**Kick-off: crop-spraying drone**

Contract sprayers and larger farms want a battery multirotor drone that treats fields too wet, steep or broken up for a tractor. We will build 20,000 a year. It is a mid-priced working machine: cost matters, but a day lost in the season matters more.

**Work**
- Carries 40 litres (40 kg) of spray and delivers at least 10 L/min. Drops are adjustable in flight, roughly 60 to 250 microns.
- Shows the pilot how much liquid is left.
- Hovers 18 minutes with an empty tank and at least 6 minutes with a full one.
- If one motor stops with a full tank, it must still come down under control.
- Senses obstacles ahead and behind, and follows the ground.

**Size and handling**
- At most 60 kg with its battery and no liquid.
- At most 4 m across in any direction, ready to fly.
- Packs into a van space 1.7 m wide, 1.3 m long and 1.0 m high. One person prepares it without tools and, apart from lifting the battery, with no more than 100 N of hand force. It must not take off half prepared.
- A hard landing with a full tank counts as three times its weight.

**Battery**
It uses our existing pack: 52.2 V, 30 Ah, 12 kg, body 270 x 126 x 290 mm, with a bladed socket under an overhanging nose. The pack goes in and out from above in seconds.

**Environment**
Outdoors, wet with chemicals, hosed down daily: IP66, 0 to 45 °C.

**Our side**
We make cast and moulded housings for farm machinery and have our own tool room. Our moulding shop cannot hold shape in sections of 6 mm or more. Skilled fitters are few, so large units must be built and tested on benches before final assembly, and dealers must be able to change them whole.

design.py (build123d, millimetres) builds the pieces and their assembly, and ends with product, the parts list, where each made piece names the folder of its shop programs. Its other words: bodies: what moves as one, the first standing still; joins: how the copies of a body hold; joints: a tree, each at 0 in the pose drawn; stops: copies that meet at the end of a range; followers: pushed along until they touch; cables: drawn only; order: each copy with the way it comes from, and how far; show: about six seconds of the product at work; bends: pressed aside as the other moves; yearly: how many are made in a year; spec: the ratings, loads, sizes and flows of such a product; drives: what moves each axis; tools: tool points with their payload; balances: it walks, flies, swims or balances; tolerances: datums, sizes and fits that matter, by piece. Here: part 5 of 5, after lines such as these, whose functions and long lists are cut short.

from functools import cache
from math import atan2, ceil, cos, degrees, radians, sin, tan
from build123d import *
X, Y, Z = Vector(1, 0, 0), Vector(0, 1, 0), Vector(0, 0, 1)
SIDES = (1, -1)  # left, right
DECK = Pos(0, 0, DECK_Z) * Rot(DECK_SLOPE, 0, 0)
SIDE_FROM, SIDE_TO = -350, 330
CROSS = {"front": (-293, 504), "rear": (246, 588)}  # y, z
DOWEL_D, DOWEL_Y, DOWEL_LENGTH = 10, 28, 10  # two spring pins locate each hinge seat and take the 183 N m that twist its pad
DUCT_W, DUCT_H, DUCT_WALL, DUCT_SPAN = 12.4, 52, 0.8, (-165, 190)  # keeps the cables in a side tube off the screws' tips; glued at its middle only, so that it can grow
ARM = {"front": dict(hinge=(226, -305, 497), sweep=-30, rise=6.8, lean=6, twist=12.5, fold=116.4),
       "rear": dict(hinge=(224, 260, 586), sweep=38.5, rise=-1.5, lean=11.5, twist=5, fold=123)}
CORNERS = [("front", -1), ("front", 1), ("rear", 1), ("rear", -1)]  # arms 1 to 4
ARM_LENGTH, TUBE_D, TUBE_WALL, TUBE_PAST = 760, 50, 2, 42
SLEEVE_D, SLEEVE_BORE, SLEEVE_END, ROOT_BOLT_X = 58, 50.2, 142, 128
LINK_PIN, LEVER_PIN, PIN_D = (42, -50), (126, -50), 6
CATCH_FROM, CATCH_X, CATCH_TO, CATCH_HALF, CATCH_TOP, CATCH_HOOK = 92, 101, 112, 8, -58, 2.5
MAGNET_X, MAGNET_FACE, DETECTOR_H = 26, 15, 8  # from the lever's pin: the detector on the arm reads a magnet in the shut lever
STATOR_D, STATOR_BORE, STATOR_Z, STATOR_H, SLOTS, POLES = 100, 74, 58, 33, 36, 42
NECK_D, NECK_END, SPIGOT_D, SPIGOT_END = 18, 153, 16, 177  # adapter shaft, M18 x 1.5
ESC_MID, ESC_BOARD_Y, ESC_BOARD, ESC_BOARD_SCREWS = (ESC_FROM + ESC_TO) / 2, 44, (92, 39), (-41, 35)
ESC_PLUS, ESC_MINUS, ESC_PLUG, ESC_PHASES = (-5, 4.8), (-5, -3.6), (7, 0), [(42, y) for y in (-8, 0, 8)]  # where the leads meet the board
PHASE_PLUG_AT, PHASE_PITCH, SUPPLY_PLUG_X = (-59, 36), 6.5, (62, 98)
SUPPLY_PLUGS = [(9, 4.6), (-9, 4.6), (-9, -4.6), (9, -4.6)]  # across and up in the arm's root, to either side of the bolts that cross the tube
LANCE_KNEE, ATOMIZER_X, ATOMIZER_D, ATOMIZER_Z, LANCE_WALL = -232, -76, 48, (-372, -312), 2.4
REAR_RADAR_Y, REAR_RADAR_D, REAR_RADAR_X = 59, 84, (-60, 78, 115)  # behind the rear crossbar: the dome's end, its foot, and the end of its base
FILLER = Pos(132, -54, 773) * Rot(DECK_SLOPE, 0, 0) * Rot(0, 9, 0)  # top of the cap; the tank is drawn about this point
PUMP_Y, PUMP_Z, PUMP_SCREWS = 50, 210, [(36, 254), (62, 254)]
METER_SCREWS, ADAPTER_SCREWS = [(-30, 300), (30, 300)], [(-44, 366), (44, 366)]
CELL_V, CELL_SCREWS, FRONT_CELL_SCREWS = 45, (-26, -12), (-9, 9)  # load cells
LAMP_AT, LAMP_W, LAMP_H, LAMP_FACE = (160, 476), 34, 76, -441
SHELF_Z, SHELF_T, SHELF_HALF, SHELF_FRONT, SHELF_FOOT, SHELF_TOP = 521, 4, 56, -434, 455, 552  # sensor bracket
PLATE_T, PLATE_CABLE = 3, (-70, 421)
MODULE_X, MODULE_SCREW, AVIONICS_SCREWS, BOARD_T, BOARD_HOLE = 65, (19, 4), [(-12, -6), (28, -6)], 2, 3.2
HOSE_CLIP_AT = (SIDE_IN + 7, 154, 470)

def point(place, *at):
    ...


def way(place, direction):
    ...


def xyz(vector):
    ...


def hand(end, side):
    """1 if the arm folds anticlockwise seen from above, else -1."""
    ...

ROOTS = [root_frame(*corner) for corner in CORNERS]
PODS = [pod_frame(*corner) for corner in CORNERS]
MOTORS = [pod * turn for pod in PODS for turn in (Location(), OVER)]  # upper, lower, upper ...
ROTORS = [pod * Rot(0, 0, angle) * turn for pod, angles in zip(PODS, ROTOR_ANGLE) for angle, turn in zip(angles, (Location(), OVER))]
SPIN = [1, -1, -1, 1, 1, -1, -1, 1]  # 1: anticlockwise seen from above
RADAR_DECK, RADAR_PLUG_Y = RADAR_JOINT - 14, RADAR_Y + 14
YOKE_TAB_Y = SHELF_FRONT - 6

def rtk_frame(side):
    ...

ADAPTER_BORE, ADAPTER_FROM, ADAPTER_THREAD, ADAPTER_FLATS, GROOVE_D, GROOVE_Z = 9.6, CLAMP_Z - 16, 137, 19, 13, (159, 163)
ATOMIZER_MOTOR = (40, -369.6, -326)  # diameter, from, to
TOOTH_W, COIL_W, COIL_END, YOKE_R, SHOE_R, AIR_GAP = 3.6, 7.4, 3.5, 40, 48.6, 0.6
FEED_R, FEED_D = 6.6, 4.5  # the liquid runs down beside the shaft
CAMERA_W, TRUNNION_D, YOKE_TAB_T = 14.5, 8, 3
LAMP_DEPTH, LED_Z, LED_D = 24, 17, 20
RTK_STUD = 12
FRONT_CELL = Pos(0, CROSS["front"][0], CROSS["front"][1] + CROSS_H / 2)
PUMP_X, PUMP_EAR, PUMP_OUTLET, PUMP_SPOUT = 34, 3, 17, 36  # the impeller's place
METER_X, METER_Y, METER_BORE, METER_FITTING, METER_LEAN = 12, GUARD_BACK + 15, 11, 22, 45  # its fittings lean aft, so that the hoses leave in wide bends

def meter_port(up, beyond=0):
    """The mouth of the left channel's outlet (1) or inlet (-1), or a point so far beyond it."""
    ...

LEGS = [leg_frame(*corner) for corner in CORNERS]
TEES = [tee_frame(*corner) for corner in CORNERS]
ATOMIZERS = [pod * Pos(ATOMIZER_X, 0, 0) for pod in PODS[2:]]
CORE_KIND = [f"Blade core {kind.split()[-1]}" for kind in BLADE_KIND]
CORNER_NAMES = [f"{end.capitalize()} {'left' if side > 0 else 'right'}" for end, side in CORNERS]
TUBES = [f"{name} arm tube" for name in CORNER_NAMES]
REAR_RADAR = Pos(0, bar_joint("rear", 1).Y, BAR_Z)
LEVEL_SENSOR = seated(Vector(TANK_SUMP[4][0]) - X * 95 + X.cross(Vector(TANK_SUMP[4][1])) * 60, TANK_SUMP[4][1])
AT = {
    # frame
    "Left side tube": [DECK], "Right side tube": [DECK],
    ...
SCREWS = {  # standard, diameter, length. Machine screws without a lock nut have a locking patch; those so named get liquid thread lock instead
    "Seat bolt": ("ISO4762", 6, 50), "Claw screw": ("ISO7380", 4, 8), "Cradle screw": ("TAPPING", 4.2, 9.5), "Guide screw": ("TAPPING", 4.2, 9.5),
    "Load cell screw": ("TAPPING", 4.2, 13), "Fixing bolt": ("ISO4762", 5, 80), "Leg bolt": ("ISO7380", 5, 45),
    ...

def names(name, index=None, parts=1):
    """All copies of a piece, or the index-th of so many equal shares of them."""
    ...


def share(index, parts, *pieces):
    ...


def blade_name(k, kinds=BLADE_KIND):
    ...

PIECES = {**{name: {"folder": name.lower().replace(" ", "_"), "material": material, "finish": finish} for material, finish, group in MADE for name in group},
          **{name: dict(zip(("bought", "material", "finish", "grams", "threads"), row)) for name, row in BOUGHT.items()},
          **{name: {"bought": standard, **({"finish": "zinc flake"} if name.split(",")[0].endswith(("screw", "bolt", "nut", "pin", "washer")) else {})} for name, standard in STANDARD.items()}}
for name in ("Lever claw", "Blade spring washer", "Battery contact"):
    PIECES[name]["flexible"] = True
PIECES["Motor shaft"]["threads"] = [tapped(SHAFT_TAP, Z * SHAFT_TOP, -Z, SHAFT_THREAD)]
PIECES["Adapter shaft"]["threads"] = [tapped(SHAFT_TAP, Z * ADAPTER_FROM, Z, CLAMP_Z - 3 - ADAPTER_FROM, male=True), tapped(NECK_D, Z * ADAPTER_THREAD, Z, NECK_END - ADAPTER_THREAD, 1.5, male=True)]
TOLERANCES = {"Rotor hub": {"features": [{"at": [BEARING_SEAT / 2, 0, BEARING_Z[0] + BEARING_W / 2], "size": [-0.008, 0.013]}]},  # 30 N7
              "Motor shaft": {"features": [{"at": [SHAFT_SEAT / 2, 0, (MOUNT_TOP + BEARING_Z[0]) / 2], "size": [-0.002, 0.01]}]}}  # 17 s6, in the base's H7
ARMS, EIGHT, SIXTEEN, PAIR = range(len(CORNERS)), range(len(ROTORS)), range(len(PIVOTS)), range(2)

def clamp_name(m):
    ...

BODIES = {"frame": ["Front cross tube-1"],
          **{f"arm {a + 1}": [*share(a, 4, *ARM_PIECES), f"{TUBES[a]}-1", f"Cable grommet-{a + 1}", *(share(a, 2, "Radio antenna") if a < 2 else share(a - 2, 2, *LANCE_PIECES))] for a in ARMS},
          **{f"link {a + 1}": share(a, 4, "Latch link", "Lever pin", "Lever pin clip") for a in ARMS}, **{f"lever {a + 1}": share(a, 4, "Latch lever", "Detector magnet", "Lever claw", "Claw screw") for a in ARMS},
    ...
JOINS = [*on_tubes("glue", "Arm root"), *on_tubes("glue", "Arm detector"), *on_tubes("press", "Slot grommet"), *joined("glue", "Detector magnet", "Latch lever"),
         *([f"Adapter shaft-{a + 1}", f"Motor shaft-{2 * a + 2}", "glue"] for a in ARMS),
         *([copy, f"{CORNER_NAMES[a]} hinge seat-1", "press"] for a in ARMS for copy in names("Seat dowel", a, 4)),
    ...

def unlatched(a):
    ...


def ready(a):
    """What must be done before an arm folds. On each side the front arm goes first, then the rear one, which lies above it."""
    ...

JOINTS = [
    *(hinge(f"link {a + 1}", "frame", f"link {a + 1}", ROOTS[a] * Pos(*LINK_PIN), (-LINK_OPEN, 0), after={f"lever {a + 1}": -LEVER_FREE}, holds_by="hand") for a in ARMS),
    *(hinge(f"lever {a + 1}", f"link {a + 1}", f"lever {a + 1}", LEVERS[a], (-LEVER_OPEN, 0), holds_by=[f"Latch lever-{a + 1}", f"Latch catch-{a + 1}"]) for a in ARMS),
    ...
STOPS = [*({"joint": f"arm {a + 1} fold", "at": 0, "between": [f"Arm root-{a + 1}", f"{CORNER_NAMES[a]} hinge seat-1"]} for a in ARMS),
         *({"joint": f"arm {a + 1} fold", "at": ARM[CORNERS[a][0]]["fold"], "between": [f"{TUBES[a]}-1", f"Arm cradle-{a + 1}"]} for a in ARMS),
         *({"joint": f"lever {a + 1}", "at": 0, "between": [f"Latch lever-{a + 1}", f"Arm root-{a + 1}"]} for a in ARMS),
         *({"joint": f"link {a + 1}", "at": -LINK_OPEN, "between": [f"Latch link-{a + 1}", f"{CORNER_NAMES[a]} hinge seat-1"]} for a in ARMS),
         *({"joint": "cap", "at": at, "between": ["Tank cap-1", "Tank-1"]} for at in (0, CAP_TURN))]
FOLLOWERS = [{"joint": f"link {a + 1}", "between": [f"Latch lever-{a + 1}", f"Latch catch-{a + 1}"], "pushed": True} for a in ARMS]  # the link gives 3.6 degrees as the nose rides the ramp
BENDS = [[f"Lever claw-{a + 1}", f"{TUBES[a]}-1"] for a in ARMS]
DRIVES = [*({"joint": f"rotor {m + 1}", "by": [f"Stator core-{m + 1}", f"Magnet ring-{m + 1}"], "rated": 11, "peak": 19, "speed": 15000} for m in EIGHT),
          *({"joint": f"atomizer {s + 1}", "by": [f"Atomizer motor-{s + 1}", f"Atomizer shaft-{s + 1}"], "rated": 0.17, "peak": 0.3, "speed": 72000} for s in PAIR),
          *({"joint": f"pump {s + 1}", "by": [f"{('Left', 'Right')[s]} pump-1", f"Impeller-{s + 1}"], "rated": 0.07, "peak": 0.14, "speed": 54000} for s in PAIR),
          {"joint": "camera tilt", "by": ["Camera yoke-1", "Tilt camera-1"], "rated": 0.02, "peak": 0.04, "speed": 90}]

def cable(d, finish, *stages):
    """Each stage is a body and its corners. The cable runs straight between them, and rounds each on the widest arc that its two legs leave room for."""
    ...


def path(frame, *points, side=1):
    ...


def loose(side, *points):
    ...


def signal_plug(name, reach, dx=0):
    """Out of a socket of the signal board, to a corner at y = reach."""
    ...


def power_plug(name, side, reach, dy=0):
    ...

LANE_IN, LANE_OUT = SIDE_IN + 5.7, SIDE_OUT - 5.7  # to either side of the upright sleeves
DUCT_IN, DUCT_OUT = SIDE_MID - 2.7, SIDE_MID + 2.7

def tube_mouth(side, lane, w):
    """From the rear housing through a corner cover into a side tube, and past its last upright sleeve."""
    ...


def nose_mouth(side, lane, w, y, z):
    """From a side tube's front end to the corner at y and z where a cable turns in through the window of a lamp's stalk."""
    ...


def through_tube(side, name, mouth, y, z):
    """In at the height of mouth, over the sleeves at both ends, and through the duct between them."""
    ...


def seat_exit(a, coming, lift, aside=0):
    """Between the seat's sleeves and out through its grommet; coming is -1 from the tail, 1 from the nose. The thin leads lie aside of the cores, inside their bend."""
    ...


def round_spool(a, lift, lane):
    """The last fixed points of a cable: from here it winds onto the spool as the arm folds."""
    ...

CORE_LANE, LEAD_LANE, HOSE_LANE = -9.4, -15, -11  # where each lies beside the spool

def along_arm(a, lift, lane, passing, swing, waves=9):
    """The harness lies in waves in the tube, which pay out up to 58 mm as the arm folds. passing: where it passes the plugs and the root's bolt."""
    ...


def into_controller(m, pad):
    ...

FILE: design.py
def arm_cables(a):
    end, side = CORNERS[a]
    arm, found = f"arm {a + 1}", []
    cores = (7.5, "red", 2 * a, ESC_PLUS), (2.5, "red", 2 * a + 1, ESC_PLUS), (-2.5, "black", 2 * a, ESC_MINUS), (-7.5, "black", 2 * a + 1, ESC_MINUS)
    for (lift, colour, m, pad), (y, z) in zip(cores, SUPPLY_PLUGS):
        if end == "front":
            run = [*power_plug(end, side, 308, lift), *loose(side, (32, 336, 572 + lift), (72, 338, 576 + lift)), *tube_mouth(side, LANE_IN, lift),
                   *loose(side, *((LANE_IN, CROSS["rear"][0] + along, CROSS["rear"][1] + lift) for along in (26, -22))),
                   *path(DECK, (LANE_IN, 207, lift), (DUCT_IN, DUCT_SPAN[1] + 4, lift), (DUCT_IN, DUCT_SPAN[0] - 8, lift), (LANE_IN, -235, lift - 2), side=side)]
        else:
            run = [*power_plug(end, side, 354, lift), *tube_mouth(side, LANE_OUT, lift + (2.5 if lift > 0 else -2.5))]  # they pass to either side of the corner cover's rivet
        first, inward, *onward = along_arm(a, lift, CORE_LANE, (y, z), 18)
        mated = point(ROOTS[a], sum(SUPPLY_PLUG_X) / 2, y, hand(end, side) * z)
        found += [cable(5, f"{colour} rubber", ("frame", *run, *seat_exit(a, -1, lift), *round_spool(a, lift, CORE_LANE)), (arm, first, inward, mated)),
                  cable(5, f"{colour} rubber", (arm, mated, *onward, *into_controller(m, pad)))]
    for lift, m in ((2, 2 * a), (-2, 2 * a + 1)):
        if end == "front":
            run = [*signal_plug(arm, -376 - lift, lift), *nose_mouth(side, LANE_IN, lift - 3, -380, 480 + lift)[::-1], *seat_exit(a, 1, lift, 5)]
        else:
            run = [*power_plug("arm", side, 350, lift), *tube_mouth(side, LANE_OUT - 0.75 * lift, -14), *seat_exit(a, -1, lift, 5)]
        found.append(cable(3, "black rubber", ("frame", *run, *round_spool(a, lift, LEAD_LANE)), (arm, *along_arm(a, lift, LEAD_LANE, (LEAD_LANE, lift), 16), *into_controller(m, ESC_PLUG))))
    for m in (2 * a, 2 * a + 1):
        for (x, y), knee, dx, dy in zip(ESC_PHASES, (-31, -28, -25), (-1.8, 0, 1.8), (-1, 2, -1)):
            z = -PHASE_PITCH * y / ESC_PHASES[-1][1]
            bend, socket, mated, pin = ((PHASE_PLUG_AT[0] + along, PHASE_PLUG_AT[1], z) for along in (-20, -12, 0, 12))
            leads = (((ESC_MID + x, ESC_BOARD_Y - 1, -y), bend, socket, mated),
                     (mated, pin, (knee, PHASE_PLUG_AT[1] - 3, z), (-39.4 + dx, 22.8 + dy, 28), (-39.4 + dx, 22.8 + dy, STATOR_Z - COIL_END)))
            found += [cable(3.4, "black rubber", (arm, *path(MOTORS[m], *lead))) for lead in leads]
    return found


def down_shaft(a, y, last):
    """From the top of the arm's tube, in one wide bend, through the lower motor's hollow shaft."""
    return path(MOTORS[2 * a + 1], (-56, y, -16), (0, y, -16), (0, y, last))


def down_lance(a, y):
    return path(PODS[a], (0, y, LANCE_KNEE), (ATOMIZER_X + FEED_R + 2, y, ATOMIZER_Z[1] + 3))


def radio_plug(dx, reach):
    """Down from the radio module, and forward under the board to a corner at y = reach."""
    x = dx - MODULE_X
    return loose(1, (x, -334, 457), (x, -334, 431), (x, reach, 431))


LOOP_HALF, LOOP_LIFT, LOOP_END = 12, 13, 220  # the detector's lead in the arm's tube


def to_detector(a):
    """The lead runs past its detector and comes back, in a loop beside the harness that pays out as the arm folds."""
    x, up = LEVER_PIN[0] + MAGNET_X, hand(*CORNERS[a])
    loop = [(along, side * LOOP_HALF, up * LOOP_LIFT) for along, side in ((ROOT_BOLT_X, -1), (LOOP_END, -1), (LOOP_END, 1), (x, 1))]
    return f"arm {a + 1}", *path(ROOTS[a], (20, LEAD_LANE, 6 * up), (SUPPLY_PLUG_X[1], LEAD_LANE, 7 * up), *loop, (x, 0, 0), (x, -TUBE_D / 2, 0))

def side_cables(side):
    s, front, rear = SIDES.index(side), CORNERS.index(("front", side)), CORNERS.index(("rear", side))
    pump = Vector(PUMP_X + 4, PUMP_Y + PUMP_SPOUT, PUMP_Z - PUMP_OUTLET)
    return [
        cable(5, "black rubber", ("frame", *power_plug("link", side, 350), *through_tube(side, "link", 16, -392, 472), *signal_plug(f"link {s + 1}", -388)[::-1])),
        cable(2.6, "black rubber", ("frame", *path(rtk_frame(side), (0, 0, -RTK_STUD), (-4, 2, -20), side=side), *loose(side, (134, 296, 636), (120, 322, 622), (126, 342, 618)),
                                    *through_tube(side, "coax", 16, -399, 480), *radio_plug(14 * side, -392)[::-1])),
        cable(2.6, "#d9a08c plastic", ("frame", *radio_plug(5 * side, -380), *nose_mouth(side, LANE_IN, -10, -380, 475)[::-1], *seat_exit(front, 1, -6, 5), *round_spool(front, -7, LEAD_LANE)),
              (f"arm {front + 1}", *along_arm(front, -7, LEAD_LANE, (LEAD_LANE, -7), 16), *down_shaft(front, 0, SPIGOT_END + 2))),
        cable(3, "black rubber", ("frame", *signal_plug(f"detector {front + 1}", -384), *nose_mouth(side, LANE_IN, 4, -384, 484)[::-1], *seat_exit(front, 1, 6, 5), *round_spool(front, 6, LEAD_LANE)),
              to_detector(front)),
        cable(3, "black rubber", ("frame", *power_plug("detector", side, 362), *tube_mouth(side, LANE_OUT - 1.5, 13.5), *seat_exit(rear, -1, 6, 5), *round_spool(rear, 6, LEAD_LANE)), to_detector(rear)),
        cable(3.5, "black rubber", ("frame", *loose(side, (LAMP_AT[0], LAMP_FACE + LAMP_DEPTH, 470), (LAMP_AT[0], -386, 470)), *signal_plug(f"lamp {s + 1}", -380)[::-1])),
        cable(2.6, "black rubber", ("frame", *path(DECK, (171, CELL_V - 33, 34.5), (171, -20, 34), (171, SIDE_FROM - 24, 34), side=side), *loose(side, (100, -380, 506)),
                                    *signal_plug("load cells", -378, 3 * side)[::-1])),
        cable(3, "black rubber", ("frame", *loose(side, (60, SHELF_FRONT, 496), (64, -402, 498), (70, -398, SHELF_Z - 4)))),
        cable(3, "black rubber", ("frame", *loose(side, (70, -388, SHELF_Z - 4), (70, -390, 492)), (10 + 8 * side, -390, 474), (10 + 8 * side, -370, 474))),
        cable(3, "black rubber", ("frame", *signal_plug("vision", -396, 2 * side), *loose(side, (76, -396, 494), (76, -372, SHELF_Z - 10), (76, -370, SHELF_Z - 4)))),
        cable(4, "black rubber", ("frame", *loose(side, (PUMP_X + 76, PUMP_Y, PUMP_Z), (130, PUMP_Y, PUMP_Z), (122, 98, 236), (80, 104, 350), (38, 102, 352)))),
        cable(10, "#6c7076 plastic", ("frame", *loose(side, pump, pump + Y * 36, meter_port(-1, 36), meter_port(-1)))),
        cable(8, "#6c7076 plastic", ("frame", *loose(side, meter_port(1), meter_port(1, 36), (HOSE_CLIP_AT[0], HOSE_CLIP_AT[1], 386), Vector(HOSE_CLIP_AT) + Z * 22, (197, 186, 573), (198, 262, 568)),
                                     *round_spool(rear, -14, HOSE_LANE)[1:]),
              (f"arm {rear + 1}", *along_arm(rear, -12, HOSE_LANE, (-7, -13), 21, 10), *down_shaft(rear, 1.7, ADAPTER_FROM - 2))),
        cable(6, "#6c7076 plastic", (f"arm {rear + 1}", point(PODS[rear], 0, -1.7, 14 - ADAPTER_FROM), *down_lance(rear, -1.7), point(ATOMIZERS[s], FEED_R, -1.7, ATOMIZER_MOTOR[2] + 10))),
        cable(3.2, "black rubber", ("frame", *power_plug("arm", side, 344, -6), *tube_mouth(side, LANE_OUT - 1.5, 0), *seat_exit(rear, -1, -6, 5), *round_spool(rear, -7, LEAD_LANE)),
              (f"arm {rear + 1}", *along_arm(rear, -7, LEAD_LANE, (LEAD_LANE, -7), 16), *down_shaft(rear, -4, ADAPTER_FROM - 14), point(PODS[rear], 0, 3.1, -ADAPTER_FROM),
               *down_lance(rear, 3.1), point(ATOMIZERS[s], -4, 11, ATOMIZER_MOTOR[2]))),
    ]


CABLES = [
    *(one for a in ARMS for one in arm_cables(a)), *(one for side in SIDES for one in side_cables(side)),
    cable(4, "black rubber", ("frame", (0, RADAR_PLUG_Y, RADAR_DECK + 0.5), (0, RADAR_PLUG_Y, 490), *signal_plug("nose radar", -385)[::-1])),
    cable(3, "black rubber", ("frame", (0, YOKE_TAB_Y + YOKE_TAB_T, 412), (0, -426, 414), (6, -394, 462), (10, -370, 462))),
    cable(3, "black rubber", ("frame", (4, YOKE_TAB_Y + YOKE_TAB_T, 412), (4, -426, 414), (16, -402, 450), *signal_plug("vision", -378)[::-1])),
    cable(4, "black rubber", ("frame", *path(REAR_RADAR, (REAR_RADAR_X[2] + 28, REAR_RADAR_Y, 0), (REAR_RADAR_X[2] + 56, REAR_RADAR_Y, 0)), (170, 345, 330), (150, 305, 470),
                              (124, 250, 492), (96, 250, 512), (96, 298, 552), (104, 340, 612), *through_tube(1, "radar", 12, -403, 476), *signal_plug("rear radar", -403)[::-1])),
    cable(2.6, "black rubber", ("frame", point(FRONT_CELL, -16, 0, 2.5), (-50, -293, 530), (-90, -300, 558), (-94, -330, 556), (-84, -374, 512), *signal_plug("load cells", -374)[::-1])),
    cable(6, "black rubber", ("frame", (-38, 100, 376), (-154, 102, 382), (-159, 70, 452), (-158, 30, 508), (-158, -190, 480), (-140, -250, 452), (PLATE_CABLE[0], -276, PLATE_CABLE[1]),
                              (PLATE_CABLE[0], -364, PLATE_CABLE[1]), (0, -396, 442), *signal_plug("spray", -402)[::-1])),
    cable(3.5, "black rubber", ("frame", *path(LEVEL_SENSOR, (0, 0, 30), (0, 0, 50)), (-114, -250, 300), (-124, -248, 380), (-150, -224, 440), (-157, -170, 472),
                                (-157, 26, 498), (-158, 66, 440), (-150, 102, 370), (-38, 100, 366))),
    cable(4, "black rubber", ("frame", (0, METER_Y - 3, METER_SCREWS[0][1] + 18), (0, METER_Y - 3, ADAPTER_SCREWS[0][1] - 22))),
]


# ---- order of assembly

def step(what, direction=Z, travel=60, frame=Location()):
    return {"put": [what] if isinstance(what, str) else what, "from": xyz(way(frame, direction)), "travel": travel}


def each(name, direction=Z, travel=60, index=None, parts=1):
    """Steps that put a piece's copies in, each along its own axis."""
    ways = {}
    for copy in names(name, index, parts):
        ways.setdefault(tuple(xyz(way(AT[name][int(copy.split("-")[-1]) - 1], direction))), []).append(copy)
    return [step(group, Vector(along), travel) for along, group in ways.items()]


def screwed(*pieces, index=None, parts=1):
    return [one for name in pieces for one in each(name, Z, SCREWS[name][2] + 2 if name in SCREWS else 14, index, parts)]


def group(name, *steps):
    return {"group": name, "steps": [one for item in steps for one in (item if isinstance(item, list) else [item])]}


def motor_groups(m):
    def one(name, direction=Z, travel=60):
        return each(name, direction, travel, m, 8)

    def bearing(k):
        return step([f"Bearing inner ring-{2 * m + k}", f"Bearing outer ring-{2 * m + k}"], Z, 60, MOTORS[m])

    return [group(f"stator {m + 1}", one("Motor base"), one("Lead grommet", Z, 10), one("Motor shaft", -Z, 80), step(share(m, 8, "Stator core", "Stator winding"), Z, 70, MOTORS[m])),
            group(f"bell {m + 1}", one("Rotor hub"), one("Magnet ring", -Z), bearing(1), one("Outer spacer"), one("Inner spacer"), bearing(2), one("Fan disc"),
                  screwed("Fan screw", index=m, parts=8)),
            group(f"controller {m + 1}", one("Controller case"), one("Controller lens", Y), one("Thermal pad", -Y), one("Controller board", -Z), one("Controller lid", -Y),
                  screwed("Lid screw", index=m, parts=8))]


def arm_groups(a):
    def one(name, direction=Z, travel=60):
        return each(name, direction, travel, a, 4)

    def tight(*pieces):
        return screwed(*pieces, index=a, parts=4)

    def both(name, direction, travel):
        return [step(f"@{name} {m + 1}", direction, travel, MOTORS[m]) for m in (2 * a, 2 * a + 1)]

    return [*motor_groups(2 * a), *motor_groups(2 * a + 1),
            group(f"arm {a + 1}", one("Arm root"), one("Latch catch", -Y), tight("Catch screw", "Set screw, thread lock"),
                  step(f"{TUBES[a]}-1", X, 80, ROOTS[a]), tight("Root bolt", "Root nut"), one("Arm detector", -Y, 15), one("Slot grommet", Y, 15),
                  one("Controller bracket"), both("controller", Y, 60), tight("Bracket screw"), one("Motor mount"), tight("Pod bolt", "Mount screw, thread lock", "Pod nut"),
                  step(f"Cable grommet-{a + 1}", -Z, 30, PODS[a]), both("stator", Z, 20), tight("Base screw, thread lock"),
                  both("bell", Z, 80), tight("Shaft screw"), one("Adapter shaft", Z, 20),
                  one("Cable spool", -X, 50), one("Hinge sleeve", Z, 80), one("Hinge shim")),
            group(f"lever {a + 1}", one("Latch lever"), one("Detector magnet", Z, 10), one("Lever claw", Y, 10), tight("Claw screw")),
            group(f"latch {a + 1}", one("Latch link"), step(f"@lever {a + 1}", X, 40, ROOTS[a]), one("Lever pin", Z, 40), one("Lever pin clip", -X, 10))]


def hang_arm(a):
    return [step(f"@arm {a + 1}", Y, 80, ROOTS[a]), *each("Hinge bolt", Z, 108, a, 4), *each("Hinge washer", Z, 25, a, 4), *each("Hinge nut", Z, 18, a, 4),
            {"put": [f"@latch {a + 1}"], "path": [xyz(way(ROOTS[a], X) * (CATCH_HOOK + 1)), xyz(way(ROOTS[a], Y) * -60)]},
            *each("Link pin", Z, 88, a, 4), *each("Link pin clip", -X, 10, a, 4)]


def wire_arm(a):
    """On the latched arm: the supply plugs are drawn in from the tube's open end, the motors are plugged, and the pod cover closes over both."""
    return [*each("Supply plug", Z, ARM_LENGTH, a, 4), *each("Phase plug", Y, 40, a, 4), *each("Pod cover", Y, 80, a, 4), *screwed("Cover bolt", "Cover nut", index=a, parts=4)]


def fit_propeller(m):
    return [group(f"blade {k + 1}", step(blade_name(k, CORE_KIND)), step(blade_name(k))) for k in (2 * m, 2 * m + 1)] + [
        step(what, Z, 30, ROTORS[m]) for what in (names("Blade sleeve", m, 8), names("Blade washer", m, 8)[::2], [f"@blade {2 * m + 1}"], [f"@blade {2 * m + 2}"],
                                                  names("Blade washer", m, 8)[1::2], names("Blade spring washer", m, 8))] + [
        step(clamp_name(m), Z, 60, ROTORS[m]), *screwed("Blade bolt, thread lock", index=m, parts=8)]


def fit_lance(s):
    return [group(f"atomizer {s + 1}", step(share(s, 2, "Atomizer motor", "Atomizer shaft")), [step(disc, -Z, 20, ATOMIZERS[s]) for disc in names("Atomizer disc", s, 2)],
                  screwed("Disc nut", index=s, parts=2)),
            *each("Fixing nut", Z, 45, s, 2), *each("Lance boss half", -Y, 40, s, 2), step(f"@atomizer {s + 1}", Y, 40, ATOMIZERS[s]), *each("Lance screw half", Y, 40, s, 2),
            *screwed("Lance screw", index=s, parts=2)]


def tee_halves(aft):
    """The halves of the tee clamps that lie behind (1) or before (-1) the crossbars."""
    return [step(f"Tee clamp {'head' if aft * side > 0 else 'nut'} half-{a + 1}", Z * aft * side, 30, TEES[a]) for a, (_, side) in enumerate(CORNERS)]


def fit_seat(a):
    """Its spring pins are pressed in on the bench, from the pad's face; they then locate it on the side tube."""
    return [group(f"seat {a + 1}", step(f"{CORNER_NAMES[a]} hinge seat-1"), each("Seat dowel", -Z, DOWEL_LENGTH, a, 4)), step(f"@seat {a + 1}", X * CORNERS[a][1], 40)]


ORDER = [
    step("Left side tube-1"), step(["Front cross tube-1", "Rear cross tube-1"], -X), step("Right side tube-1", -X), *each("Cable duct", Y, 500), *each("Corner cover", Y), *screwed("Corner cover rivet"),
    *each("Seat sleeve", -Z, 26), *(one for a in ARMS for one in fit_seat(a)), *screwed("Seat bolt"), *each("Harness grommet", Z, 10), *each("Spacer sleeve", -Z, 42),
    *(group(f"hoop {s + 1}", step(f"Hoop-{s + 1}"), *([step(f"{CORNER_NAMES[a]} leg fixing-1", Z, 60, LEGS[a]),
                                                       *screwed("Leg bolt", "Leg nut", index=a, parts=4)] for a in ARMS if CORNERS[a][1] == SIDES[s]))
      for s in PAIR),
    *each("Fixing sleeve", -Z, 64), step(["@hoop 1"], -Z, 60, DECK), step(["@hoop 2"], -Z, 60, DECK), *screwed("Fixing bolt", "Fixing bolt nut"),
    *tee_halves(-1), *each("Crossbar", -Z, 30), *tee_halves(1), *screwed("Tee screw", "Tee bolt", "Tee nut"),
    step(["Rear radar-1", "Rear radome-1"], Y, 30), *each("Radar clamp", Z, 20), *screwed("Radar clamp screw"),
    *each("Arm cradle", X, 30), *screwed("Cradle screw"), *each("Cradle bumper", Z, 10),
    *each("Battery guide", -X, 30), *screwed("Guide screw"), *each("Hose clip", X, 10),
    *each("Side load cell"), *each("Front load cell"), *screwed("Load cell screw"),
    group("signal board", step("Signal board-1"), each("Module gasket", Z, 10), each("Avionics module"), each("Radio module"), each("Spray module"), screwed("Module screw"),
          each("Avionics standoff", Z, 10), each("Signal carrier", -Z), screwed("Signal board screw")),
    group("sensor bracket", step("Sensor bracket-1"), step("Cable grommet-5"), step(["Left vision module-1", "Right vision module-1"]), screwed("Vision module screw"),
          step("Stereo camera-1", -Y), screwed("Stereo screw")),
    group("camera", step("Camera bracket-1"), step(["Camera yoke-1", "Tilt camera-1"], Y), screwed("Yoke screw")),
    *(group(f"lamp {s + 1}", step(share(s, 2, "Lamp", "Lamp lens"))) for s in PAIR),
    group("front plate", step("Front plate-1"), each("Clinch nut"), step("Cable grommet-6", Y), step("@signal board", -Y), screwed("Carrier screw", "Standoff screw"),
          step("@sensor bracket", Z, 90), screwed("Shelf screw"),
          step("@lamp 1", X), step("@lamp 2", -X), screwed("Lamp screw, thread lock")),
    step("@front plate", -Y), *screwed("Front bolt", "Front nut"), step("Chin cover-1", -Y, 140), *screwed("Chin washer", "Chin screw"), step("@camera", -Y), *screwed("Camera bracket screw"),
    step("Nose cover-1", -Y, 240), *screwed("Nose screw"), step("Radar pedestal-1", Z, 80), *screwed("Pedestal screw"), step("Nose radar-1"), *screwed("Radar screw"),
    group("power board", step("Power carrier-1"), step("Battery connector-1", -Y), screwed("Connector washer", "Connector screw"), step("Power board-1", Y), screwed("Power board screw")),
    step("@power board", Y), *screwed("Rear bolt", "Rear nut"),
    group("rear housing", step("Rear housing-1"), each("Satellite antenna"), screwed("Antenna nut")), step("@rear housing", Y, 200), *screwed("Housing screw"),
    *(one for a in ARMS for one in (*arm_groups(a), *hang_arm(a), *wire_arm(a))),
    *(one for m in EIGHT for one in fit_propeller(m)), *each("Radio antenna", Z, 45), *fit_lance(0), *fit_lance(1),
    group("cap", step("Tank cap-1"), each("Cap seal", Z, 30), each("Vent valve", Z, 12)),
    group("suction hose", step("Suction hose-1"), each("Outlet hose clamp", -Z, 15), each("Pump hose clamp", Z, 15)),
    group("tank", step("Tank-1"), each("Tank outlet", -Z, 40), each("Tank stud"), each("Tank socket", -Z, 12), each("Level sensor"),
          each("Strainer", -Z), each("Drain gasket", -Z, 10), each("Drain cap", -Z, 20), step("@suction hose", Y, 20), step("Tank guard-1", Y, 100), screwed("Guard screw"),
          step(["Left pump-1", "Impeller-1"], X, 20), step(["Right pump-1", "Impeller-2"], -X, 20), step(["Flow meter-1", "Spray adapter-1"], Y), screwed("Pump screw"),
          {**step("@cap", Z, 30, FILLER), "turn": {"at": xyz(FILLER.position), "axis": xyz(way(FILLER, Z)), "angle": 45}}),
    step("@tank", Z, 520), step(["Battery-1", *names("Battery contact")], Z, 300),
]

TURNS = 720
FLYING = {**{f"rotor {m + 1}": SPIN[m] * TURNS for m in EIGHT}, **{f"{unit} {s + 1}": sense * TURNS for unit, sense in (("atomizer", -1), ("pump", 1)) for s in PAIR}}


def after_flight(pose, *kinds):
    return {name: angle + FLYING.get(name, 0) for name, angle in pose.items() if name.startswith(kinds)}


def fold_side(front, rear):
    return [{"move": {f"arm {front + 1} fold": ARM["front"]["fold"]}, "seconds": 0.5}, {"move": {f"arm {rear + 1} fold": 50}, "seconds": 0.25},
            {"move": {**after_flight(ready(rear), "rotor"), f"arm {rear + 1} fold": ARM["rear"]["fold"]}, "seconds": 0.5}]


UNLATCHED = {name: angle for a in ARMS for name, angle in unlatched(a).items()}
SHOW = [{"light": True, "seconds": 0.2}, {"move": {**FLYING, "camera tilt": 60}, "seconds": 2, "steady": True},
        {"move": {**after_flight({**ready(0), **ready(1)}, "rotor", "blade"), **after_flight(UNLATCHED, "lever"), "camera tilt": 0}, "seconds": 1},
        {"move": after_flight(UNLATCHED, "link"), "seconds": 0.3}, *fold_side(1, 2), *fold_side(0, 3)]

product = {
    "name": "Coaxial agricultural spraying drone, 40 litres",
    "yearly": 20000,
    "pieces": PIECES, "bodies": BODIES, "joins": JOINS, "joints": JOINTS, "stops": STOPS, "followers": FOLLOWERS, "bends": BENDS, "drives": DRIVES,
    "tolerances": TOLERANCES,
    "tools": [{"on": "Tank-1", "at": [0, -80, 520], "payload_kg": 40}],
    "balances": True,
    "cables": CABLES, "order": ORDER, "show": SHOW,
    "spec": {"grams": 50000, "volts": 52.2, "watts": 5200, "run_hours": 0.3,  # with battery, hovering with an empty tank
             "ip": 66, "use": "outdoor, wet", "celsius": [0, 45]},  # jet-proof by its sealed modules, potted boards and sealed plugs; the covers only shed the spray
}
